**Hand-over note: folding director's chair**

Visited the buyer for a chain of garden and boat shops. They want a folding director's chair: an armchair with a sling seat and back that folds sideways. It is for terraces, gardens and boat decks, and stays out in rain, sun and salt air. They would take 20,000 a year, delivered ready to use.

What they ask:
- Open, it takes no more than 620 x 520 mm of deck. Folded, it is at most 200 mm thick over the frame, and stays shut when carried.
- It is used at tables 720 to 760 mm high. The seat is 390 to 480 mm up, and the arms pass under an apron 680 mm above the floor.
- At least 430 mm clear between the arms. The back reaches 380 mm or more above the seat.
- Sitters up to 110 kg, who lean back and push themselves up on the arms. Static test: 1,600 N on the seat with 410 N on the back, and no lasting bend.
- Rearward stability to EN 1022.
- One person opens or folds it without tools, with 100 N or less.
- 5.5 kg at most.
- Factory cost of 26 euros or less.

Our works is a general outdoor-furniture maker: sewing room, moulding, presswork, woodworking, machining, tube bending, welding and paint line. We buy from the usual foundries, extruders, timber yards, weavers and fastener stockists.

---

## What the chair has to carry

A 110 kg sitter puts 1,080 N on the seat. I add 330 N on the back for leaning, and 540 N on each arm for getting up. The static test raises the first two to 1,600 and 410 N.

The crossed bars turn the seat load into a larger sideways pull. Each seat rail takes 540 N, 202 mm from the middle. The floor returns 540 N at 258 mm, and the rails lie 159 mm above the crossing. The seat therefore pulls 540 × (202 + 258) / 159 = 1,560 N between its rails. This pull stops the cross opening further, so the chair can't fold under a sitter.

## Keeping the sides upright while the cross folds

Two rigid side frames carry the arms and back. Two nested cross frames join them, and hinge on the side frames near the floor. Something must also hold the sides upright.

| Choice | Option | Result |
|---|---|---|
| Guiding the sides | Upper bar ends slide in the legs | With 329 mm half bars, the slider climbs from 453 to 682 mm before the chair is 200 mm thick. That is past even the highest arm allowed. Loses. |
| | Four short links from bars to legs | Pivots only, all below the arms. Chosen. |
| Frame metal | Steel tube, 1 mm wall | 7.85 / (2.7 × 2) = 1.45 times the weight of aluminium at 2 mm. About 5.7 kg before cloth and fittings. Loses. |
| | Aluminium 6063-T6 | Keeps 65 MPa beside a weld; I estimate up to 80 with a sitter leaning back. Loses. |
| | Aluminium 6061-T6 | Keeps 115 MPa as welded. Chosen. |
| Back | Loose sling, bowed 30 mm | Tips at about 154 N where EN 1022 asks 172. Heels 18 mm deep would make it 154 + 17 = 171. Loses. |
| | Taut sling | Tips at about 180 N, and at 197 with the heels. Chosen. |

The links are 149.4 mm between holes and meet the legs 370 mm above the floor. The sides stand upright when open and lean 3° when folded. Folding ends after 93°, when the two cranked links meet the outer bars.

## Staying on its feet

Each rear leg runs straight up as the back post. That needs no bending and suits the cost aim, but puts the rear feet right under the back. A deeper side frame would hardly help, because the back would move with the feet.

EN 1022 puts 600 N on the seat, 175 mm before the back. That is 192 mm ahead of the rear legs' rear edge. With the chair's own 49 N, and the push about 0.70 m up, straight legs alone would tip at (600 × 0.192 + 49 × 0.226) / 0.70 = 180 N. Each millimetre of sag costs 600 / 700 = 0.9 N, so the back must be taut, and even then 10 mm would lose the 172 N asked.

A heel, 76 mm of the legs' tube, is therefore welded behind each rear leg and stands on the same plug. It brings the feet 18 mm further back: 180 + 649 × 18 / 700 = 197 N, or 188 with 10 mm of sag. The welding jig sets leg and heel on one plate, so that both feet touch the floor.

A taut back has a price. About 16° into folding, free posts would spread 39 mm at the top, so the back springs the frame. The user presses through this point, and it then holds the chair open without a latch.

## Bars, rails and pivots

The diagonals are 30 x 18 x 2.5 mm tube, 30 mm deep in the plane of the cross. At the centre hole each carries 270 N × 258 mm = 70 Nm, or 48 MPa. With a sitter leaning back I estimate 180 Nm in the rear ones. That is 123 MPa against 240, since the hole is far from any weld. The static test makes it at most 123 × 1,600 / 1,080 = 182.

A 10 mm axle runs through each lower rail, from the heel and rear leg into the front leg. It is the rail's hinge pin and ties the feet together. Nylon bushes carry the rail on it.

The seat rail is a 27.3 mm round with a groove. The seat's edge is a pocket round a 4 mm rod, 5.2 mm across in all, behind a mouth of 3.4 mm. The mesh leaves over the top of the rail.

A disc spring on each centre rivet presses the cross on a nylon washer with about 680 N. The friction is meant to keep the folded chair shut.

## Making 20,000 a year

That number pays for extrusion, stamping and moulding tools. To hold the cost, legs and heels share one flat tube, one plug closes ten tube ends, one cap fits all four rail ends, and the frames are only aged after welding, not quenched again. For this the tubes come in T4; the T6 below is their temper after ageing.

| Piece | Material | Process and what it asks |
|---|---|---|
| Front leg | 6061-T6 | sawn; arm's seat, round top and holes milled in one set-up |
| Rear leg | 6061-T6 | sawn, drilled from the rear in a jig |
| Heel | 6061-T6 | sawn from the legs' tube, drilled like the rear leg |
| Arm, seat rail | 6061-T6 | own extrusions, even walls; sawn, drilled |
| Lower rail | 6061-T6 | sawn round tube, 25 x 1.5 mm |
| Diagonal | 6061-T6 | sawn; ends notched with hole saws, then drilled, in one jig |
| Links | 5052-H32, 5 mm | stamped; two are cranked 19.6 mm to reach the inner frame |
| Axle | 1.4404 stainless steel | headed, turned, threaded, broached |
| Bush, link spacer | PA6 | moulded, with draft |
| Plug, rail cap | PP, UV-stabilised | moulded; the plug's barb needs a slide |
| Seat, back | PVC-coated polyester mesh | die cut as rectangles, bound, sewn |
| Seat rod | PVC | extruded, cut |

Frames are TIG welded, aged, dressed and powder coated before any plastic goes in. The pivot holes allow for 0.08 mm of coat.

Bought: rivets, rivet nuts, link screws, tapping screws, disc springs, washers and binding tape. All the steel is stainless, and is set in sealing paste where it touches bare aluminium.

## Putting it together

1. Weld, age, dress and coat the side frames and cross frames.
2. Set the rivet nuts, snap in the plugs, press in the bushes.
3. Pass the inner frame into the outer one. Add washers and disc springs; set the centre rivets.
4. Rivet the links to the diagonals and put in the spacers.
5. Slide the seat and its rods into the grooves; fit and screw the caps.
6. Bring up the side frames and screw in the axles.
7. Screw the front links to the legs and rivet the rear ones.
8. With the chair half folded, slide the back down over the posts and screw it on.

## Check against the brief

These hold up release: new pivots for the links, a finger guard and a catch for the folded chair, none of which the model that follows has yet, the strength beside the welds, that of the stainless link screws, axles and link spacers, the cost, and the tests named below.

| Target | Verdict |
|---|---|
| 620 x 520 mm open | Met: 553 x 481 over sleeves and axle heads |
| 200 mm folded | Met as drawn: 179. The links end nearly in line with the legs, so 0.5 mm of pivot error moves this by about 10. About 1 mm would use up what is left, so the pivots' play and tolerances must be added up |
| Stays shut | Missed when held flat by one side: the chair's weight opens the cross with 49 N × 329 / 2 mm = 8 Nm, against about 4 of friction. A catch or strap must be added. Carried upright: to be tested; friction only |
| Seat 390 to 480 mm | Met: 424 |
| Arms under 680 mm | Met: 612 |
| 430 mm between arms | Met: 481 |
| Back 380 mm above seat | Met: 439 |
| 110 kg; 1,600 and 410 N | Missed by my sum: I estimate up to 100 MPa beside the welds against 115 as welded; the stricter allowance for TIG, 0.8 × 115 = 92, is exceeded. The tubes therefore come in T4 and are aged after welding. Welded samples must show that this raises the 115 to at least 100 / 0.8 = 125. For 540 N on each arm, the stress at the arms' welds has yet to be calculated |
| EN 1022, rearward | To be tested: 197 N against 172, and 188 if the back sags 10 mm |
| 100 N to open or fold | Missed at the rails: an estimated 87 to 97 N per hand to fold, 174 to 194 together; 139 to 166 together to open. Lifting the seat's middle takes 80 to 90. The links' pivots must be worked out anew so that the posts spread less, at some loss of hold when open; the forces and the folded thickness must then be checked again |
| 5.5 kg | Met: 5.02; about 5.14 with mesh of 600 g/m² |
| 26 euros | Not costed. Shared sections and shared mouldings serve it; the heels, the stainless steel and ageing the frames add to it. To be priced before release |
| Rain, sun and salt air | Not shown: the materials are chosen for it, but coat, mesh, seams and nylon need weathering and salt spray tests |

Weak spots, of which I accept only the last:
- The gap between seat rail and leg can trap a finger in folding, which closes it to about 5 mm at the rear posts. This is not solved yet: within 200 mm folded, an earlier stop would leave only about 8 mm, and new link pivots can't leave 25 either, so a guard must keep fingers out. A label on the seat, not yet in the model, is to say to lift the seat's middle. Open, the gap is the trade's 25 mm; diagonals 12 mm longer above the crossing would leave only 25 - 12 × 258 / 329 = 16.
- Zinc plate would be modest protection in salt air, so the fasteners, disc springs and axles are stainless. The link screws thereby drop from class 10.9 to 70, and their strength and that of the axles must still be worked out anew.
- The link spacer's collar is thin, 1.4 mm of nylon. Its creep under the screw's clamping and the rear links' pull must be worked out; if it fails, the collar must be thicker or of metal.
- While folding, the seat rails' rear ends brush the slack back.

The first samples go to the static test, with an eye on the cranked links and on the welds between diagonals and seat rails and between arms and front legs, and to the stability test.

design.py (build123d, millimetres) builds the pieces and their assembly, and ends with product, the parts list, where each made piece names the folder of its shop programs. Its other words: bodies: what moves as one, the first standing still; joins: how the copies of a body hold; joints: a tree, each at 0 in the pose drawn; holds_by: the pair that keeps a setting, or hand, or load; lifted: off the floor for this move; flexible: thin and springy; stops: copies that meet at the end of a range; loops: pins that close a linkage; order: each copy with the way it comes from, and how far; show: about six seconds of the product at work; set: formed after fitting; slings: cloth or cord fast to two bodies; bends: pressed aside as the other moves; carries: the load of its use; yearly: how many are made in a year; spec: the ratings, loads, sizes and flows of such a product; turn: leaves its place by turning.

FILE: design.py
"""Folding director's chair: two welded side frames, two nested cross frames, four links, mesh seat and back."""
from math import acos, asin, atan2, cos, degrees, dist, radians, sin, tan

from build123d import *


SITTER, LEAN = 1080, 330  # newtons on seat and back, from a user of 110 kg

# Side frames
HEIGHT = 870
LEG_X, FACE_Y = 258, 210  # from the middle: leg centres; the rear legs' faces and the rivet nuts' heads, on which the pivots bear
LEG_W, LEG_D, LEG_R = 35, 18, 2.5
WALL = 2  # of legs and arms
ARM_TOP, ARM_H, ARM_R = 612, 24, 0.5  # half-round on top, flat below
ARM_Z = ARM_TOP - ARM_H
DRAIN_D, DRAIN_AT = 4, 30  # vent and drain under each arm and diagonal
AXLE_Z = 45
LINK_Z = 370

# Cross frames
BAR_W, BAR_T, BAR_R = 30, 18, 3
BAR_CENTRE, BAR_LINK, BAR_SEAT = 329, 472, 586  # along a diagonal, from the lower rail's axis; the last leaves 25 for fingers between seat rail and leg
BAR_SETBACK = 4  # the notched ends stop short of the rails' axes
SLOPE = acos(LEG_X / BAR_CENTRE)
LOWER_D, RAIL_D = 25, 27.3
NOTCH_D = 27.5  # the nearest hole saw
BAR_WALL, LOWER_WALL, RAIL_WALL, GROOVE_WALL = 2.5, 1.5, 1.8, 1.5
GROOVE_AT, GROOVE_R, LIP_R, HOLLOW_R = 9, 3.3, 1, 0.8  # the seat's edge lies in this groove
GROOVE_TILT = 45  # above the level, with the chair open

# Pivots
SHIM_T, WASHER_T = 1, 1.6  # thin and plain washers
DISC_D, DISC_BORE, DISC_T, DISC_FREE, DISC_PRESSED = 12.5, 6.2, 0.7, 1, 0.75  # disc springs DIN 2093 A on the centre rivets
RIVET_D, RIVET_HOLE, RIVET_HEAD, RIVET_K = 6, 6.4, 11, 1.8  # semi-tubular rivets; their holes are 6.2 once coated
RIVET_BORE, RIVET_DEEP, RIVET_TAIL, RIVET_ROLL = 4.2, 3, 9, 1.2
NUT_HOLE, NUT_BODY, NUT_HEAD, NUT_K = 9.2, 8.9, 13, 1.5  # knurled rivet nuts M6 in the front legs
NUT_NECK, NUT_COLLAR, NUT_SET, NUT_THREAD = 7.2, 12, 10, 6.5
THREAD_D, PITCH, THREAD_L = 6, 1, 13  # the axle's M6 end
RELIEF_D, RELIEF_W, LEAD_IN = 4.7, 1.5, 0.7
AXLE_D, AXLE_HOLE = 10, 10.4
AXLE_HEAD, AXLE_K, AXLE_KEY, AXLE_SOCKET = 16, 5, 5, 4  # its head, for hex key 5, ISO 2936
HEAD_D, HEAD_H, HEAD_FLAT, FLANGE_D, FLANGE_T, HEAD_KEY, HEAD_SOCKET = 10, 3.3, 6, 13.6, 1.2, 4, 2.1  # link screws, ISO 7380-2 M6
SCREW_L = 20
END_PLAY = 0.8  # for sawn lengths, welding and coat
LINK_W, LINK_T, LINK_FLAT = 20, 5, 25  # a cranked link is flat so far from each hole
SPACER_T, SPACER_BORE, LINK_PLAY = 3, 6.2, 0.3  # between link and leg; the play is to each side of the link
PIN_D, PIN_HOLE = 9, 9.4  # the spacer's collar, on which the link turns

# Mouldings
DRAFT, SKIN, ROOT_R = 1, 2, 0.5
SLIP = 0.2  # between a spigot and its tube, a side
RIB_W, RIB_L, GRIP = 1.2, 8, 0.04  # crush ribs keep the plugs from rattling; plugs and bushes are tight by GRIP a side
PLUG_H, PLUG_RIM, PLUG_EDGE = 7, 2, 1.5
PLUG_DEEP, PLUG_SKIN, PLUG_CROWN = 15, 1.6, 2.5
BARB_D, BARB_H = 5.2, 0.7  # the round barb that keeps a plug in
BARB_HOLE, BARB_AT = 6, 12  # its hole in the rear face, from the tube's end
CAP_H, CAP_EDGE = 4, 2.5
CAP_DEEP, CAP_GAP = 20, 31  # its spigot is open so many degrees to each side of the groove
CAP_SCREW_D, CAP_SCREW_L = 2.9, 6.5  # ISO 7049 ST2.9
CAP_SCREW_AT, CAP_SCREW_TURN = CAP_DEEP / 2, 90 + GROOVE_TILT  # halfway along the spigot, and so far round from the groove: under the rail
CAP_PILOT, CAP_HOLE = 2.3, 3  # the screw taps the rail and pins the cap
BUSH_L, BUSH_FLANGE, BUSH_HUB, BUSH_BORE, BUSH_RIBS = 8, 2, 14, 10.3, 6

# Cloth
CLOTH, PLY_GAP = 0.6, 0.05  # PVC-coated polyester mesh
TAPE, HEM = 0.3, 10
PLY = CLOTH + 2 * TAPE
FOLD_R = 1.5 * CLOTH
ROD_D, STITCH_AT, STITCH_ANGLE = 4, 12.3, 4  # the seat's pocket is stitched shut close to its rod
SEAT_LAP = 12  # the returned edge is sewn under the seat
SEAM_X = 195  # the back's sleeve seams
BACK_SCREW_AT, BACK_SCREW_D, BACK_SCREW_L = 25, 4.2, 9.5  # ISO 7049 ST4.2, through each sleeve into its post's rear face
BACK_PILOT, BACK_HOLE = 3.3, 5

# Places that follow from the sizes
REAR_Y = FACE_Y + LEG_D / 2
HEEL_Y, HEEL_H = REAR_Y + LEG_D, 2 * AXLE_Z  # over its plugs; the axle runs through its middle
FRONT_Y = -REAR_Y - NUT_K
COLLAR_L = LINK_T + 2 * LINK_PLAY
LINK_Y = FACE_Y - SPACER_T - COLLAR_L / 2
CRANK = BAR_T + WASHER_T  # the inner frame stands so much further in
OUTER_Y = LINK_Y - LINK_T / 2 - SHIM_T - BAR_T / 2
INNER_Y = OUTER_Y - CRANK
LOWER_L = 2 * (FACE_Y - BUSH_FLANGE) - END_PLAY
RAIL_L = 2 * (FACE_Y + LEG_D - CAP_H)
ARM_L = REAR_Y - FRONT_Y - WALL
AXLE_L = 2 * (FACE_Y + LEG_D)  # from head to shoulder, through heel and rear leg
CENTRE_GRIP, LINK_GRIP = 2 * BAR_T + WASHER_T + DISC_PRESSED, LINK_T + SHIM_T + BAR_T
LEG_GRIP = LEG_D + SPACER_T + COLLAR_L + WASHER_T  # the rear links take the back's pull, so their rivets bear in both walls of the leg
CENTRE_Z = AXLE_Z + BAR_CENTRE * sin(SLOPE)
RAIL_X, RAIL_Z = (BAR_SEAT - BAR_CENTRE) * cos(SLOPE), AXLE_Z + BAR_SEAT * sin(SLOPE)
KNEE_X, KNEE_Z = (BAR_LINK - BAR_CENTRE) * cos(SLOPE), AXLE_Z + BAR_LINK * sin(SLOPE)  # a link's rivet
LINK_L = dist((KNEE_X, KNEE_Z), (LEG_X, LINK_Z))
FOLD = 180 - degrees(2 * SLOPE + asin((BAR_W + LINK_W) / 2 / (BAR_LINK - BAR_CENTRE)))  # until the cranked links meet the outer diagonals
SEAT_D, BACK_H = RAIL_L - END_PLAY, HEIGHT - PLUG_H - ARM_TOP  # over the bindings
ON_Z, UNDER_Z = (Align.CENTER, Align.CENTER, Align.MIN), (Align.CENTER, Align.CENTER, Align.MAX)


def straights(guides):
    """The straight runs of a strip led round guides (x, y, r); r is positive where it turns left, 0 at its ends."""
    runs = []
    for (x0, y0, r0), (x1, y1, r1) in zip(guides, guides[1:]):
        way = atan2(y1 - y0, x1 - x0) - asin((r1 - r0) / dist((x0, y0), (x1, y1)))
        runs.append((Vector(x0 + r0 * sin(way), y0 - r0 * cos(way)), Vector(x1 + r1 * sin(way), y1 - r1 * cos(way))))
    return runs


def strip(guides, thickness):
    """The edge face of such a strip."""
    runs = straights(guides)
    with BuildSketch() as edge:
        with BuildLine():
            for start, end in runs:
                Line(start, end)
            for (start, end), (after, _) in zip(runs, runs[1:]):
                TangentArc(end, after, tangent=end - start)
        trace(line_width=thickness)
    return edge.sketch


def both_sides(right):
    return [(-x, y, r) for x, y, r in reversed(right)] + right


def box_section(w, d, r, wall):
    with BuildSketch() as section:
        RectangleRounded(w, d, r)
        offset(amount=-wall, mode=Mode.SUBTRACT)
    return section.sketch


def make_front_leg():
    """The front wall runs on as a half-round tongue, which closes the arm."""
    with BuildPart() as leg:
        with BuildSketch(Plane.XY.offset(PLUG_H)):
            add(box_section(LEG_W, LEG_D, LEG_R, WALL))
        extrude(amount=ARM_TOP - PLUG_H)
        with BuildSketch(Plane.XZ):
            SlotOverall(2 * ARM_TOP, LEG_W, rotation=90)
        extrude(amount=LEG_D, both=True, mode=Mode.INTERSECT)
        with Locations((0, WALL - LEG_D / 2, ARM_Z)):
            Box(2 * LEG_W, LEG_D, ARM_H, align=(Align.CENTER, Align.MIN, Align.MIN), mode=Mode.SUBTRACT)
        with BuildSketch(Plane.XZ):
            with Locations((0, AXLE_Z), (0, LINK_Z)):
                Circle(NUT_HOLE / 2)
            with Locations((0, PLUG_H + BARB_AT)):
                Circle(BARB_HOLE / 2)
        extrude(amount=-LEG_D, mode=Mode.SUBTRACT)
    return leg.part


def make_rear_leg():
    with BuildPart() as leg:
        with BuildSketch(Plane.XY.offset(PLUG_H)):
            add(box_section(LEG_W, LEG_D, LEG_R, WALL))
        extrude(amount=HEIGHT - 2 * PLUG_H)
        for z, d in (AXLE_Z, AXLE_HOLE), (LINK_Z, RIVET_HOLE):
            with Locations(Plane.XZ), Locations((0, z)):
                Hole(d / 2)
        with BuildSketch(Plane.XZ):
            with Locations((0, PLUG_H + BARB_AT), (0, HEIGHT - PLUG_H - BARB_AT)):
                Circle(BARB_HOLE / 2)
            with Locations((0, ARM_TOP + BACK_SCREW_AT)):
                Circle(BACK_PILOT / 2)
        extrude(amount=-LEG_D, mode=Mode.SUBTRACT)
    return leg.part


def make_heel():
    """A length of the legs' tube behind each rear leg, against tipping; it fits either way up."""
    with BuildPart() as heel:
        with BuildSketch(Plane.XY.offset(PLUG_H)):
            add(box_section(LEG_W, LEG_D, LEG_R, WALL))
        extrude(amount=HEEL_H - 2 * PLUG_H)
        with Locations(Plane.XZ), Locations((0, AXLE_Z)):
            Hole(AXLE_HOLE / 2)
        with BuildSketch(Plane.XZ):
            with Locations((0, PLUG_H + BARB_AT), (0, HEEL_H - PLUG_H - BARB_AT)):
                Circle(BARB_HOLE / 2)
        extrude(amount=-LEG_D, mode=Mode.SUBTRACT)
    return heel.part


def arm_section(inset=0):
    half, spring = LEG_W / 2 - inset, ARM_H - LEG_W / 2
    with BuildSketch() as section:
        with BuildLine():
            Polyline((-half, spring), (-half, inset), (half, inset), (half, spring))
            ThreePointArc((half, spring), (0, spring + half), (-half, spring))
        make_face()
        fillet(section.vertices().group_by(Axis.Y)[0], ARM_R)
    return section.sketch


def make_arm():
    with BuildPart() as arm:
        with BuildSketch():
            add(arm_section())
            add(arm_section(WALL), mode=Mode.SUBTRACT)
        extrude(amount=ARM_L)
        with Locations(Plane.XZ), Locations((0, DRAIN_AT)):
            Hole(DRAIN_D / 2, 2 * WALL)
    return arm.part


def make_diagonal():
    with BuildPart() as bar:
        with BuildSketch(Plane.YZ.offset(BAR_SETBACK)):
            add(box_section(BAR_W, BAR_T, BAR_R, BAR_WALL))
        extrude(amount=BAR_SEAT - 2 * BAR_SETBACK)
        for x, d in (0, LOWER_D), (BAR_CENTRE, RIVET_HOLE), (BAR_LINK, RIVET_HOLE), (BAR_SEAT, NOTCH_D):
            with Locations((x, 0, 0)):
                Hole(d / 2)
        with BuildSketch(Plane.XZ), Locations((DRAIN_AT, 0)):
            Circle(DRAIN_D / 2)
        extrude(amount=-BAR_W, mode=Mode.SUBTRACT)
    return bar.part


def make_lower_rail():
    with BuildPart() as rail:
        Cylinder(LOWER_D / 2, LOWER_L)
        Hole(LOWER_D / 2 - LOWER_WALL)
    return rail.part


def rail_section():
    with BuildSketch() as hollow:
        Circle(RAIL_D / 2 - RAIL_WALL)
        with Locations((GROOVE_AT, 0)):
            Circle(GROOVE_R + GROOVE_WALL, mode=Mode.SUBTRACT)
        fillet(hollow.vertices().group_by(Axis.X)[-1], HOLLOW_R)
    with BuildSketch() as section:
        Circle(RAIL_D / 2 - LIP_R)
        with Locations((GROOVE_AT, 0)):
            Circle(GROOVE_R + LIP_R, mode=Mode.SUBTRACT)
        offset(amount=LIP_R)
        add(hollow.sketch, mode=Mode.SUBTRACT)
    return section.sketch


def radial(angle, radius, z):
    """A plane on a round face, looking outward."""
    way = Vector(1, 0, 0).rotate(Axis.Z, angle)
    return Plane(way * radius + (0, 0, z), x_dir=(0, 0, 1), z_dir=way)


CAP_SCREWS = [radial(-CAP_SCREW_TURN, RAIL_D / 2, end * (RAIL_L / 2 - CAP_SCREW_AT)) for end in (-1, 1)]


def make_seat_rail():
    with BuildPart() as rail:
        extrude(rail_section(), RAIL_L / 2, both=True)
        with Locations(*CAP_SCREWS):
            Hole(CAP_PILOT / 2, CAP_SCREW_L)
    return rail.part


def link_guides(crank):
    """A link seen on edge, with its rivet hole at the origin."""
    r = 1.5 * LINK_T
    bends = [(LINK_FLAT, r, r), (LINK_L - LINK_FLAT, crank - r, -r)] if crank else []
    return [(-LINK_W / 2, 0, 0), *bends, (LINK_L + LINK_W / 2, crank, 0)]


def make_link(crank=0):
    with BuildPart() as link:
        with BuildSketch(Plane.XZ):
            add(strip(link_guides(crank), LINK_T))
        extrude(amount=LINK_W, both=True)
        with BuildSketch(), Locations((LINK_L / 2, 0)):
            SlotCenterToCenter(LINK_L, LINK_W)
        extrude(amount=2 * CRANK, both=True, mode=Mode.INTERSECT)
        Hole(RIVET_HOLE / 2)
        with Locations((LINK_L, 0, crank)):
            Hole(PIN_HOLE / 2)
    return link.part


def make_cranked_link():
    return make_link(CRANK)


def make_link_screw():
    """Bought, button head with a hex socket."""
    with BuildPart() as screw:
        with BuildSketch(Plane.XZ):
            with BuildLine():
                Polyline((HEAD_FLAT / 2, HEAD_H), (0, HEAD_H), (0, FLANGE_T), (HEAD_D / 2, FLANGE_T))
                RadiusArc((HEAD_D / 2, FLANGE_T), (HEAD_FLAT / 2, HEAD_H), -HEAD_D / 2)
            make_face()
        revolve(axis=Axis.Z)
        Cylinder(FLANGE_D / 2, FLANGE_T, align=ON_Z)
        Cylinder(THREAD_D / 2, SCREW_L, align=UNDER_Z)
        with BuildSketch(Plane.XY.offset(HEAD_H)):
            RegularPolygon(HEAD_KEY / 2, 6, major_radius=False)
        extrude(amount=-HEAD_SOCKET, mode=Mode.SUBTRACT)
    return screw.part


def make_axle():
    # A long shoulder bolt: it enters through heel and rear leg, carries the lower rail and ties the legs together
    with BuildPart() as axle:
        Cylinder(AXLE_HEAD / 2, AXLE_K, align=ON_Z)
        Cylinder(AXLE_D / 2, AXLE_L, align=UNDER_Z)
        Cylinder(RELIEF_D / 2, AXLE_L + RELIEF_W, align=UNDER_Z)
        with Locations((0, 0, -AXLE_L - RELIEF_W)):
            Cylinder(THREAD_D / 2, THREAD_L - RELIEF_W, align=UNDER_Z)
        ends = axle.edges().sort_by(Axis.Z)
        chamfer(ends[0], LEAD_IN)
        fillet(ends[-1], ROOT_R)
        with BuildSketch(Plane.XY.offset(AXLE_K)):
            RegularPolygon(AXLE_KEY / 2, 6, major_radius=False)
        extrude(amount=-AXLE_SOCKET, mode=Mode.SUBTRACT)
        with Locations((0, 0, AXLE_K)):
            Hole(AXLE_KEY / 2, AXLE_SOCKET + LEAD_IN)
    return axle.part


def make_link_spacer():
    """A shoulder bush: screw or rivet seats on its collar, so that the link stays free and turns on nylon."""
    with BuildPart() as spacer:
        with BuildSketch():
            Circle(LINK_W / 2)
        extrude(amount=SPACER_T, taper=DRAFT)
        with BuildSketch(Plane.XY.offset(SPACER_T)):
            Circle(PIN_D / 2)
        extrude(amount=COLLAR_L, taper=DRAFT / 2)
        with BuildSketch():
            Circle(SPACER_BORE / 2)
        extrude(amount=SPACER_T + COLLAR_L, taper=-DRAFT / 2, mode=Mode.SUBTRACT)
    return spacer.part


def make_rail_bush():
    """A flange, a sleeve that is pressed into the lower rail, and a hub on ribs, with a lead-in for the axle."""
    sleeve = LOWER_D / 2 - LOWER_WALL + GRIP
    with BuildPart() as bush:
        Cylinder(sleeve, BUSH_L, align=UNDER_Z)
        chamfer(bush.edges().sort_by(Axis.Z)[0], LEAD_IN)
        Cylinder(LOWER_D / 2, BUSH_FLANGE, align=ON_Z)
        with BuildSketch(Plane.XY.offset(-BUSH_L)):
            Circle(sleeve - SKIN)
            Circle(BUSH_HUB / 2, mode=Mode.SUBTRACT)
        extrude(amount=BUSH_L, taper=DRAFT, mode=Mode.SUBTRACT)
        fillet(bush.faces().filter_by_position(Axis.Z, -0.1, 0.1).sort_by(SortBy.AREA)[0].edges(), ROOT_R)
        with BuildSketch(), PolarLocations(0, BUSH_RIBS // 2, angular_range=180):
            Rectangle(2 * sleeve - SKIN, RIB_W)
        extrude(amount=LEAD_IN - BUSH_L, taper=DRAFT)
        with BuildSketch(Plane.XY.offset(BUSH_FLANGE)):
            Circle(BUSH_BORE / 2)
        extrude(amount=-BUSH_L - BUSH_FLANGE, taper=-DRAFT / 2, mode=Mode.SUBTRACT)
        chamfer(bush.edges().group_by(Axis.Z)[0].sort_by(SortBy.LENGTH)[0], RIB_W)
    return bush.part


def make_leg_plug():
    """Foot and post cap: an arched head on a hollow sleeve with eight crush ribs and a barb."""
    w, d = LEG_W - 2 * WALL, LEG_D - 2 * WALL
    arch = ((LEG_W / 2) ** 2 + (PLUG_H - PLUG_RIM) ** 2) / (2 * (PLUG_H - PLUG_RIM))
    with BuildPart() as hollow:
        with BuildSketch(Plane.XY.offset(-PLUG_DEEP)):
            RectangleRounded(w - 2 * PLUG_SKIN, d - 2 * PLUG_SKIN, PLUG_SKIN)
        extrude(amount=PLUG_DEEP + PLUG_H, taper=DRAFT)
        with Locations((0, 0, PLUG_H - arch)):
            Cylinder(arch - PLUG_CROWN, 2 * LEG_D, rotation=(90, 0, 0), mode=Mode.INTERSECT)
        fillet(hollow.faces().sort_by(Axis.Z)[-1].edges(), 2 * ROOT_R)
    with BuildPart() as barb:
        with BuildSketch(Plane.YZ), Locations((d / 2, -BARB_AT)):
            Polygon((-BARB_H, -BARB_D / 2), (BARB_H, 0), (BARB_H, BARB_D), (-BARB_H, BARB_D), align=None)
        extrude(amount=BARB_D, both=True)
        with Locations((0, 0, -BARB_AT)):
            Cylinder(BARB_D / 2, LEG_D, rotation=(90, 0, 0), mode=Mode.INTERSECT)
    with BuildPart() as plug:
        with BuildSketch():
            RectangleRounded(LEG_W, LEG_D, LEG_R)
        extrude(amount=PLUG_H + 1, taper=DRAFT)
        with Locations((0, 0, PLUG_H - arch)):
            Cylinder(arch, 2 * LEG_D, rotation=(90, 0, 0), mode=Mode.INTERSECT)
        fillet(plug.faces().sort_by(Axis.Z)[-1].edges(), PLUG_EDGE)
        with BuildSketch():
            RectangleRounded(w - 2 * SLIP, d - 2 * SLIP, PLUG_SKIN)
        extrude(amount=-PLUG_DEEP, taper=DRAFT)
        for pitch_x, pitch_y in (w / 2, d + 2 * GRIP - RIB_W), (w + 2 * GRIP - RIB_W, d / 3):
            with GridLocations(pitch_x, pitch_y, 2, 2):
                Cylinder(RIB_W / 2, RIB_L, align=UNDER_Z)
        add(barb.part)
        add(hollow.part, mode=Mode.SUBTRACT)
    return plug.part


CAP_HOLES = [radial(side * CAP_SCREW_TURN, RAIL_D / 2 - RAIL_WALL, -CAP_SCREW_AT) for side in (-1, 1)]


def make_rail_cap(drilled=True):
    """Closes the rail and its groove; two holes let one cap serve all four ends."""
    spigot = RAIL_D / 2 - RAIL_WALL - SLIP
    gap = [(0, 0), *[(RAIL_D, side * RAIL_D * tan(radians(CAP_GAP))) for side in (-1, 1)]]
    with BuildPart() as cap:
        Cylinder(RAIL_D / 2, CAP_H, align=ON_Z)
        fillet(cap.edges().sort_by(Axis.Z)[-1], CAP_EDGE)
        with BuildSketch():
            Circle(spigot - SKIN)
            Polygon(*gap, align=None, mode=Mode.SUBTRACT)
        extrude(amount=CAP_H - SKIN, taper=DRAFT, mode=Mode.SUBTRACT)
        fillet(cap.faces().filter_by(Plane.XY).sort_by(Axis.Z)[1].edges(), ROOT_R)
        with BuildSketch():
            Circle(spigot)
            Circle(spigot - SKIN, mode=Mode.SUBTRACT)
            Polygon(*gap, align=None, mode=Mode.SUBTRACT)
        extrude(amount=-CAP_DEEP, taper=DRAFT)
        if drilled:
            with Locations(*CAP_HOLES):
                Hole(CAP_HOLE / 2, 2 * SKIN)
    return cap.part


def seat_guides():
    """Over the rail, in at the groove's lip, round the rod, and back under itself."""
    under, over = CLOTH / 2, CLOTH / 2 + PLY + PLY_GAP
    reach = RAIL_D / 2 - LIP_R
    lip_angle = degrees(acos((reach**2 + GROOVE_AT**2 - (GROOVE_R + LIP_R) ** 2) / (2 * reach * GROOVE_AT)))

    def on_rail(radius, angle, r):
        return RAIL_X + radius * cos(radians(GROOVE_TILT + angle)), radius * sin(radians(GROOVE_TILT + angle)), r

    return both_sides([
        on_rail(0, 0, -RAIL_D / 2 - over),
        on_rail(reach + PLY_GAP, lip_angle, -LIP_R - over),
        on_rail(STITCH_AT, -STITCH_ANGLE, FOLD_R),
        on_rail(GROOVE_AT, 0, -ROD_D / 2 - under),
        on_rail(reach + PLY_GAP, lip_angle, LIP_R + under),
        on_rail(0, 0, RAIL_D / 2 + under),
        (RAIL_X - SEAT_LAP, RAIL_D / 2 + under, 0)])


def back_guides():
    """Taut across the posts' front faces, round the post, and back onto its own rear, with the cut edge turned under."""
    x, y, r = LEG_W / 2 - LEG_R, LEG_D / 2 - LEG_R, LEG_R + CLOTH / 2
    under = PLY + PLY_GAP - y - r
    return both_sides([
        (LEG_X + x, -y, r), (LEG_X + x, y, r), (LEG_X - x, y, r),
        (SEAM_X + HEM, under + 2 * FOLD_R + r, -r), (SEAM_X, under + FOLD_R, FOLD_R), (SEAM_X + HEM, under, 0)])


def make_seat():
    with BuildPart() as seat:
        extrude(strip(seat_guides(), CLOTH), SEAT_D / 2 - TAPE, dir=(0, 0, 1), both=True)
    return seat.part

def make_back():
    with BuildPart() as back:
        extrude(strip(back_guides(), CLOTH), BACK_H / 2 - TAPE, dir=(0, 0, 1), both=True)
        with BuildSketch(Plane.XZ), Locations((0, BACK_SCREW_AT - BACK_H / 2)), GridLocations(2 * LEG_X, 0, 2, 1):
            Circle(BACK_HOLE / 2)
        extrude(amount=-LEG_D, mode=Mode.SUBTRACT)
    return back.part


def make_binding(guides):
    """Bought by the metre; drawn folded round a cloth's edge, which it follows into the seams, and pressed into what it lies on."""
    with BuildPart() as binding:
        extrude(strip(guides, PLY), HEM, dir=(0, 0, -1))
        extrude(Pos(Z=-TAPE) * strip(guides, CLOTH), HEM, dir=(0, 0, -1), mode=Mode.SUBTRACT)
    return binding.part


def make_seat_rod():
    with BuildPart() as rod:
        Cylinder(ROD_D / 2, SEAT_D)
    return rod.part


def make_rivet(grip):
    """Bought; drawn with its tail rolled over."""
    with BuildPart() as rivet:
        with BuildSketch(Plane.XZ):
            with BuildLine():
                Polyline((RIVET_HEAD / 2, RIVET_K / 4), (RIVET_HEAD / 2, 0), (RIVET_D / 2, 0), (RIVET_D / 2, -grip), (RIVET_TAIL / 2, -grip))
                ThreePointArc((RIVET_TAIL / 2, -grip), ((RIVET_TAIL + RIVET_BORE) / 4, -grip - RIVET_ROLL), (RIVET_BORE / 2, -grip))
                Polyline((RIVET_BORE / 2, -grip), (RIVET_BORE / 2, RIVET_ROLL - grip), (0, RIVET_DEEP - grip), (0, RIVET_K))
                TangentArc((0, RIVET_K), (RIVET_HEAD / 2, RIVET_K / 4), tangent=(1, 0))
            make_face()
        revolve(axis=Axis.Z)
    return rivet.part

def make_rivet_nut():
    """Bought; drawn with its neck folded behind the leg's wall."""
    with BuildPart() as nut:
        Cylinder(NUT_HEAD / 2, NUT_K, align=ON_Z)
        Cylinder(NUT_BODY / 2, NUT_SET, align=UNDER_Z)
        with Locations((0, 0, -WALL)):
            Cylinder(NUT_COLLAR / 2, NUT_K, align=UNDER_Z)
        with Locations((0, 0, NUT_K)):
            CounterBoreHole(THREAD_D / 2, NUT_NECK / 2, NUT_K + NUT_SET - NUT_THREAD)
    return nut.part


def make_disc_spring():
    """Bought; drawn free, so that it stands into the rivet's tail by as much as it is pressed."""
    with BuildPart() as disc:
        with BuildSketch(Plane.XZ):
            Polygon((DISC_D / 2, 0), (DISC_D / 2, DISC_T), (DISC_BORE / 2, DISC_FREE), (DISC_BORE / 2, DISC_FREE - DISC_T), align=None)
        revolve(axis=Axis.Z)
    return disc.part


def make_washer(bore, outside, thickness):
    with BuildPart() as washer:
        Cylinder(outside / 2, thickness, align=ON_Z)
        Hole(bore / 2)
    return washer.part


def make_tapping_screw(d, length, head, high):
    """Bought, pan head with a cross recess."""
    with BuildPart() as screw:
        Cylinder(head / 2, high, align=ON_Z)
        fillet(screw.edges().sort_by(Axis.Z)[-1], high / 2)
        Cylinder(d / 2, length, align=UNDER_Z)
        with BuildSketch(Plane.XY.offset(high)), PolarLocations(0, 2, angular_range=180):
            Rectangle(d, d / 4)
        extrude(amount=-d / 2, mode=Mode.SUBTRACT)
    return screw.part


def across(x, y, z, way, x_dir=(1, 0, 0)):
    """A place whose z axis points to the rear (way 1) or to the front (way -1)."""
    return Plane((x, y, z), x_dir=x_dir, z_dir=(0, way, 0)).location


SIDES = ENDS = (-1, 1)  # left, right; front, rear
CORNERS = [(side, end) for side in SIDES for end in ENDS]
PIVOTS = [(side * LEG_X, z) for side in SIDES for z in (AXLE_Z, LINK_Z)]
BAR_Y = {-1: INNER_Y, 1: OUTER_Y}  # by the side that a cross frame's seat rail is on


def rail_place(side):
    return across(side * RAIL_X, 0, RAIL_Z, -side, (side * cos(radians(GROOVE_TILT)), 0, sin(radians(GROOVE_TILT))))


def bar_way(side):
    return [side * cos(SLOPE), 0, sin(SLOPE)]


def link_place(side, end):
    y = BAR_Y[side] + BAR_T / 2 + SHIM_T + LINK_T / 2
    return across(side * KNEE_X, end * y, KNEE_Z, end, (side * (LEG_X - KNEE_X), 0, LINK_Z - KNEE_Z))


if __name__ == "__main__":
    front_leg, rear_leg, heel, arm = make_front_leg(), make_rear_leg(), make_heel(), make_arm()
    diagonal, lower_rail, seat_rail = make_diagonal(), make_lower_rail(), make_seat_rail()
    link, cranked_link, spacer = make_link(), make_cranked_link(), make_link_spacer()
    link_screw, axle, rivet_nut, disc = make_link_screw(), make_axle(), make_rivet_nut(), make_disc_spring()
    plug, cap, bush, rod = make_leg_plug(), make_rail_cap(), make_rail_bush(), make_seat_rod()
    cap_screw, back_screw = make_tapping_screw(CAP_SCREW_D, CAP_SCREW_L, 5.5, 2.4), make_tapping_screw(BACK_SCREW_D, BACK_SCREW_L, 8, 3.5)
    centre_rivet, link_rivet, leg_rivet = make_rivet(CENTRE_GRIP), make_rivet(LINK_GRIP), make_rivet(LEG_GRIP)
    shim, centre_washer = make_washer(6.4, 12, SHIM_T), make_washer(6.4, 18, WASHER_T)
    rivet_washer, back_washer = make_washer(6.4, 12, WASHER_T), make_washer(4.3, 12, SHIM_T)
    seat_binding, back_binding = make_binding(seat_guides()), make_binding(back_guides())
    seat_place, back_place = across(0, 0, RAIL_Z, -1), Pos(0, REAR_Y, ARM_TOP + BACK_H / 2)
    head_y, sleeve_y = LINK_Y - COLLAR_L / 2, FACE_Y + LEG_D + CLOTH
    assembly = Compound(children=[
        *[Pos(s * LEG_X, FRONT_Y) * front_leg for s in SIDES],  # Front leg
        *[Pos(s * LEG_X, REAR_Y) * rear_leg for s in SIDES],  # Rear leg
        *[Pos(s * LEG_X, HEEL_Y) * heel for s in SIDES],  # Heel
        *[across(s * LEG_X, FACE_Y, ARM_Z, -1) * arm for s in SIDES],  # Arm
        *[across(s * LEG_X, 0, AXLE_Z, 1) * lower_rail for s in SIDES],  # Lower rail
        *[rail_place(s) * seat_rail for s in SIDES],  # Seat rail
        *[across(-s * LEG_X, e * BAR_Y[s], AXLE_Z, s, bar_way(s)) * diagonal for s, e in CORNERS],  # Diagonal
        *[link_place(-1, e) * cranked_link for e in ENDS],  # Cranked link
        *[link_place(1, e) * link for e in ENDS],  # Link
        *[across(0, e * (OUTER_Y + BAR_T / 2), CENTRE_Z, e) * centre_rivet for e in ENDS],  # Centre rivet
        *[across(0, e * (INNER_Y + BAR_T / 2), CENTRE_Z, e) * centre_washer for e in ENDS],  # Centre washer
        *[across(0, e * (INNER_Y - BAR_T / 2), CENTRE_Z, -e) * disc for e in ENDS],  # Disc spring
        *[link_place(s, e) * Pos(Z=LINK_T / 2) * link_rivet for s, e in CORNERS],  # Link rivet
        *[link_place(s, e) * Pos(Z=-LINK_T / 2 - SHIM_T) * shim for s, e in CORNERS],  # Link washer
        *[across(s * LEG_X, e * FACE_Y, LINK_Z, -e) * spacer for s, e in CORNERS],  # Link spacer
        *[across(s * LEG_X, -head_y, LINK_Z, 1) * link_screw for s in SIDES],  # Link screw
        *[across(s * LEG_X, FACE_Y + LEG_D, LINK_Z, 1) * leg_rivet for s in SIDES],  # Leg rivet
        *[across(s * LEG_X, head_y, LINK_Z, -1) * rivet_washer for s in SIDES],  # Rivet washer
        *[across(s * LEG_X, FACE_Y + 2 * LEG_D, AXLE_Z, 1) * axle for s in SIDES],  # Axle
        *[across(x, -FACE_Y - NUT_K, z, 1) * rivet_nut for x, z in PIVOTS],  # Rivet nut
        *[across(s * LEG_X, e * LOWER_L / 2, AXLE_Z, e) * bush for s, e in CORNERS],  # Rail bush
        *[rail_place(s) * Rot(X=90 + 90 * s * e) * Pos(Z=RAIL_L / 2) * cap for s, e in CORNERS],  # Rail cap
        *[rail_place(s) * at.location * cap_screw for s in SIDES for at in CAP_SCREWS],  # Cap screw
        *[Pos(s * LEG_X, y, PLUG_H) * Rot(Y=180) * plug for s in SIDES for y in (FRONT_Y, REAR_Y)],  # Leg plug
        *[Pos(s * LEG_X, REAR_Y, HEIGHT - PLUG_H) * plug for s in SIDES],  # Leg plug
        *[Pos(s * LEG_X, HEEL_Y, z) * Rot(Y=turn) * plug for s in SIDES for z, turn in ((PLUG_H, 180), (HEEL_H - PLUG_H, 0))],  # Leg plug
        *[rail_place(s) * Pos(X=GROOVE_AT) * rod for s in SIDES],  # Seat rod
        seat_place * make_seat(),  # Seat-1
        *[seat_place * Rot(Y=turn) * Pos(Z=SEAT_D / 2) * seat_binding for turn in (0, 180)],  # Seat binding
        back_place * make_back(),  # Back-1
        *[back_place * Rot(Y=turn) * Pos(Z=BACK_H / 2) * back_binding for turn in (0, 180)],  # Back binding
        *[across(s * LEG_X, sleeve_y, ARM_TOP + BACK_SCREW_AT, 1) * back_washer for s in SIDES],  # Back washer
        *[across(s * LEG_X, sleeve_y + SHIM_T, ARM_TOP + BACK_SCREW_AT, 1) * back_screw for s in SIDES],  # Back screw
    ])


def copies(name, *numbers):
    return [f"{name}-{n}" for n in numbers]


def put(names, way, travel):
    return {"put": names, "from": way, "travel": travel}


def made(folder, material, finish):
    return {"folder": folder, "material": material, "finish": finish}


def side_frame(n):
    """Welded, coated, then given its rivet nuts and plugs."""
    pair = 2 * n - 1, 2 * n
    return [
        {"put": [f"Front leg-{n}"]}, put([f"Arm-{n}"], [0, 0, 1], 40), put([f"Rear leg-{n}"], [0, 1, 0], 40),
        put([f"Heel-{n}"], [0, 1, 0], 40),
        put(copies("Rivet nut", *pair), [0, 1, 0], 20),
        put(copies("Leg plug", *pair), [0, 0, -1], 30), put([f"Leg plug-{2 * n + 5}"], [0, 0, -1], 30),
        put(copies("Leg plug", 4 + n, 2 * n + 6), [0, 0, 1], 30)]


def side_pins(n):
    names = "Link screw", "Leg rivet", "Rivet washer", "Axle", "Back washer", "Back screw"
    return copies("Link spacer", 2 * n - 1, 2 * n) + [f"{name}-{n}" for name in names]


def cross_frame(n):
    """Welded, coated, then given its bushes."""
    way, lower = bar_way(SIDES[n - 1]), 3 - n
    return [
        {"put": [f"Lower rail-{lower}"]}, put(copies("Diagonal", 2 * n - 1, 2 * n), way, 30), put([f"Seat rail-{n}"], way, 30),
        put([f"Rail bush-{2 * lower - 1}"], [0, -1, 0], 30), put([f"Rail bush-{2 * lower}"], [0, 1, 0], 30)]


def fitted(steps):
    return [name for step in steps for name in step["put"]]


def hinge(name, on, moves, x, y, z):
    return {"name": name, "type": "hinge", "on": on, "moves": moves, "at": [x, y, z], "axis": [0, 1, 0]}


TUBE = "aluminium 6061-T6"  # bought in T4 and aged after welding: beside the seams the frames bear up to 80 MPa in use and 100 in the static test
WHITE, MESH = "#eaeff4 paint", "#bfbec6 fabric"
STEEL = {"material": "stainless steel", "finish": "stainless steel"}  # against salt air; the tapping screws and plain washers are stainless too
NYLON = {"material": "pa66", "finish": "white nylon"}
BINDING = {"material": "fabric", "finish": "#b2b1ba fabric"}
SEAT, BACK = ["Seat-1", *copies("Seat binding", 1, 2)], ["Back-1", *copies("Back binding", 1, 2)]
LINKS = copies("Cranked link", 1, 2) + copies("Link", 1, 2)
LINK_BODIES = ["left front link", "left rear link", "right front link", "right rear link"]


def m6(start, end, male=True):
    return {"male": male, "d": THREAD_D, "pitch": PITCH, "from": [0, 0, start], "to": [0, 0, end]}


product = {
    "name": "Folding director's chair",
    "yearly": 20000,
    "pieces": {
        "Front leg": made("front_leg", TUBE, WHITE),
        "Rear leg": made("rear_leg", TUBE, WHITE),
        "Heel": made("heel", TUBE, WHITE),
        "Arm": made("arm", TUBE, WHITE),
        "Lower rail": made("lower_rail", TUBE, WHITE),
        "Seat rail": made("seat_rail", TUBE, WHITE),
        "Diagonal": made("diagonal", TUBE, WHITE),
        "Link": made("link", "aluminium 5052-H32", WHITE),
        "Cranked link": made("cranked_link", "aluminium 5052-H32", WHITE),
        "Axle": made("axle", "stainless steel 1.4404", "stainless steel") | {"threads": [m6(-AXLE_L - RELIEF_W, -AXLE_L - THREAD_L)]},
        "Link spacer": made("link_spacer", "PA6", "white plastic"),
        "Rail bush": made("rail_bush", "PA6", "white plastic"),
        # Caps and plugs are of a UV-stabilised grade
        "Rail cap": made("rail_cap", "PP", "#e6e4ea plastic"),
        "Leg plug": made("leg_plug", "PP", "#e6e4ea plastic"),
        "Seat rod": made("seat_rod", "PVC", "white plastic"),
        # PVC-coated polyester mesh; pockets and sleeves are shut by two rows of bonded polyester, bar-tacked through the bindings; no stitch is drawn
        "Seat": made("seat", "fabric", MESH),
        "Back": made("back", "fabric", MESH),
        "Seat binding": {"bought": "woven polyester binding tape 20 x 0.3, by the metre, 0.51 m", "grams": 3, **BINDING},
        "Back binding": {"bought": "woven polyester binding tape 20 x 0.3, by the metre, 0.78 m", "grams": 4, **BINDING},
        "Link screw": {"bought": f"flanged button head screw ISO 7380-2 M6 x {SCREW_L}, A4-70", "grams": 6, **STEEL, "threads": [m6(0, -SCREW_L)]},
        "Centre rivet": {"bought": "semi-tubular rivet 6 x 42, oval head, stainless steel", "grams": 10, "set": True, **STEEL},
        "Link rivet": {"bought": "semi-tubular rivet 6 x 28, oval head, stainless steel", "grams": 7, "set": True, **STEEL},
        "Leg rivet": {"bought": "semi-tubular rivet 6 x 32, oval head, stainless steel", "grams": 8, "set": True, **STEEL},
        "Rivet nut": {"bought": "knurled stainless steel rivet nut M6 with a flat head, as set", "grams": 4.3, "set": True, **STEEL,
                      "threads": [m6(NUT_THREAD - NUT_SET, -NUT_SET, male=False)]},
        "Disc spring": {"bought": "disc spring DIN 2093 A, 12.5 x 6.2 x 0.7, stainless, 640 N", "material": "spring steel 1.4568", "finish": "stainless steel", "grams": 0.5, "flexible": True},
        "Centre washer": {"bought": "plastic washer M6, 6.4 x 18 x 1.6, wide, nylon", "grams": 0.4, **NYLON},
        "Link washer": {"bought": "plastic washer M6, 6.4 x 12 x 1, thin, nylon", "grams": 0.1, **NYLON},
        "Back washer": {"bought": "plastic washer M4, 4.3 x 12 x 1, wide, nylon", "grams": 0.1, **NYLON},
        "Rivet washer": {"bought": "ISO7089 M6", "finish": "stainless steel"},
        "Back screw": {"bought": f"TAPPING {BACK_SCREW_D}x{BACK_SCREW_L}", "finish": "stainless steel"},
        "Cap screw": {"bought": f"TAPPING {CAP_SCREW_D}x{CAP_SCREW_L}", "finish": WHITE},
    },
    "bodies": {
        "left side": fitted(side_frame(1)) + side_pins(1) + SEAT,
        "right side": fitted(side_frame(2)) + side_pins(2),
        "inner frame": fitted(cross_frame(1)) + ["Seat rod-1"] + copies("Centre rivet", 1, 2) + copies("Disc spring", 1, 2)
        + [c for name in ("Rail cap", "Cap screw", "Link rivet", "Link washer") for c in copies(name, 1, 2)],
        "outer frame": fitted(cross_frame(2)) + ["Seat rod-2"] + BACK + copies("Centre washer", 1, 2)
        + [c for name in ("Rail cap", "Cap screw", "Link rivet", "Link washer") for c in copies(name, 3, 4)],
        **{body: [link] for body, link in zip(LINK_BODIES, LINKS)},
    },
    "joins": [
        # TIG welds, dressed before coating; their beads are not drawn
        *[[f"Arm-{n}", f"{leg}-{n}", "weld"] for n in (1, 2) for leg in ("Front leg", "Rear leg")],
        *[[f"Heel-{n}", f"Rear leg-{n}", "weld"] for n in (1, 2)],
        *[[bar, rail, "weld"] for n in (1, 2) for bar in copies("Diagonal", 2 * n - 1, 2 * n) for rail in (f"Seat rail-{n}", f"Lower rail-{3 - n}")],
        *[[f"Leg plug-{n}", leg, "snap"] for n, leg in enumerate(["Front leg-1", "Rear leg-1", "Front leg-2", "Rear leg-2", "Rear leg-1", "Rear leg-2", "Heel-1", "Heel-1", "Heel-2", "Heel-2"], 1)],
        # A rivet nut is pulled up until its neck folds behind the wall; a rivet's tail is rolled over, and leaves a pivot
        *[[f"Rivet nut-{n}", f"Front leg-{(n + 1) // 2}", "stake"] for n in (1, 2, 3, 4)],
        *[[f"Link rivet-{n}", f"Diagonal-{n}", "stake"] for n in (1, 2, 3, 4)],
        *[[f"{rivet}-{n}", f"{tube}-{n}", "stake"] for n in (1, 2) for rivet, tube in (("Centre rivet", "Diagonal"), ("Leg rivet", "Rear leg"))],
        *[[f"Rail bush-{n}", f"Lower rail-{(n + 1) // 2}", "press"] for n in (1, 2, 3, 4)],
        *[[binding, cloth, "sew"] for cloth, *bindings in (SEAT, BACK) for binding in bindings],
        # Medium thread locker: the axles are tightened to 5 Nm on their shoulders, the link screws to 1.5 on the spacers; a key undoes each
        *[[f"{pin}-{n}", f"Rivet nut-{nut}", "glue"] for n in (1, 2) for pin, nut in (("Axle", 2 * n - 1), ("Link screw", 2 * n))],
    ],
    # Only "fold" is free: the other hinges follow it through the loops, and none turns all round
    "joints": [
        hinge("left rail", "left side", "outer frame", -LEG_X, 0, AXLE_Z),
        # It is lifted by the middle of its seat as it folds, so that the feet come together freely
        # Each disc spring presses its cross on the nylon washer with 680 N; the two give about 4 Nm of friction, which keeps the chair shut
        hinge("fold", "outer frame", "inner frame", 0, 0, CENTRE_Z) | {"range": [0, FOLD], "lifted": True, "holds_by": ["Centre washer-1", "Diagonal-1"]},
        hinge("right rail", "inner frame", "right side", LEG_X, 0, AXLE_Z),
        *[hinge(body, "inner frame" if s < 0 else "outer frame", body, s * KNEE_X, e * BAR_Y[s], KNEE_Z) for body, (s, e) in zip(LINK_BODIES, CORNERS)],
    ],
    "loops": [{"between": [body, "left side" if s < 0 else "right side"], "at": [s * LEG_X, e * LINK_Y, LINK_Z], "axis": [0, 1, 0]}
              for body, (s, e) in zip(LINK_BODIES, CORNERS)],
    "stops": [{"joint": "fold", "at": FOLD, "between": ["Cranked link-1", "Diagonal-3"]}],
    # The taut seat ends the opening. On the way the posts would spread 39 at their tops: the taut back springs the frame, which stays open past centre
    "slings": [[c, "outer frame", "inner frame"] for c in SEAT] + [[c, "left side", "right side"] for c in BACK],
    # The slack back folds to the rear; the seat rails' ends brush it aside as they rise between the posts
    "bends": [[c, other] for c in ("Back-1", "Back binding-2") for other in copies("Seat rail", 1, 2) + copies("Rail cap", 2, 4)],
    # The bindings are sewn on the flat cloth, before pockets and sleeves; seat and back go on with the chair half folded
    "order": [
        {"group": "outer frame", "steps": cross_frame(2)},
        {"group": "inner frame", "steps": cross_frame(1)},
        {"group": "left side", "steps": side_frame(1)},
        {"group": "right side", "steps": side_frame(2)},
        {"group": "seat", "steps": [{"put": SEAT[:1]}, put([SEAT[1]], [0, -1, 0], 20), put([SEAT[2]], [0, 1, 0], 20), put(copies("Seat rod", 1, 2), [0, -1, 0], RAIL_L)]},
        {"group": "back", "steps": [{"put": BACK[:1]}, put([BACK[1]], [0, 0, 1], 20), put([BACK[2]], [0, 0, -1], 20)]},
        {"put": ["@outer frame"]},
        put(["@inner frame"], bar_way(-1), BAR_SEAT) | {"turn": {"at": [0, 0, CENTRE_Z], "axis": bar_way(-1), "angle": 90}},
        put(copies("Centre washer", 1, 2), [0, 0, 1], 40),
        *[put([f"{name}-{n}"], [0, way * e, 0], 50) for n, e in enumerate(ENDS, 1) for name, way in (("Disc spring", -1), ("Centre rivet", 1))],
        *[put([name], [0, e, 0], 40) for n, (s, e) in enumerate(CORNERS, 1) for name in (f"Link washer-{n}", LINKS[n - 1], f"Link rivet-{n}", f"Link spacer-{n}")],
        put(["@seat"], [0, -1, 0], RAIL_L + 10),
        put(copies("Rail cap", 1, 3), [0, -1, 0], 30), put(copies("Rail cap", 2, 4), [0, 1, 0], 30),
        put(copies("Cap screw", 1, 2, 3, 4), [0, 0, -1], 15),
        put(["@left side"], [-1, 0, 0], 60), put(["@right side"], [1, 0, 0], 60),
        put(copies("Axle", 1, 2), [0, 1, 0], AXLE_L + 20),
        *[{"put": [f"{name}-{n}"], "path": [[0, way, 0], [60 * s, 0, 0]]} for n, s in enumerate(SIDES, 1) for name, way in (("Link screw", 30), ("Rivet washer", -10))],
        put(copies("Leg rivet", 1, 2), [0, 1, 0], 40),
        put(["@back"], [0, 0, 1], BACK_H + 20), put(copies("Back washer", 1, 2), [0, 1, 0], 15), put(copies("Back screw", 1, 2), [0, 1, 0], 15),
    ],
    "show": [{"move": {"fold": FOLD}, "seconds": 3}, {"move": {"fold": 0}, "seconds": 3}],
    "carries": [{"on": ["Seat-1"], "newtons": SITTER}],
    "spec": {"size": [553, 481, HEIGHT], "grams": 5020, "loads": [
        {"on": "Rear leg-2", "newtons": LEAN / 2, "way": [0, 1, 0], "at": [LEG_X, REAR_Y, ARM_TOP + BACK_H / 2]},
        {"on": "Seat rail-2", "newtons": SITTER / 2, "way": [0, 0, -1], "at": [RAIL_X, 0, RAIL_Z]},
        {"on": "Arm-2", "newtons": SITTER / 2, "way": [0, 0, -1], "at": [LEG_X, 0, ARM_TOP]}]},
}
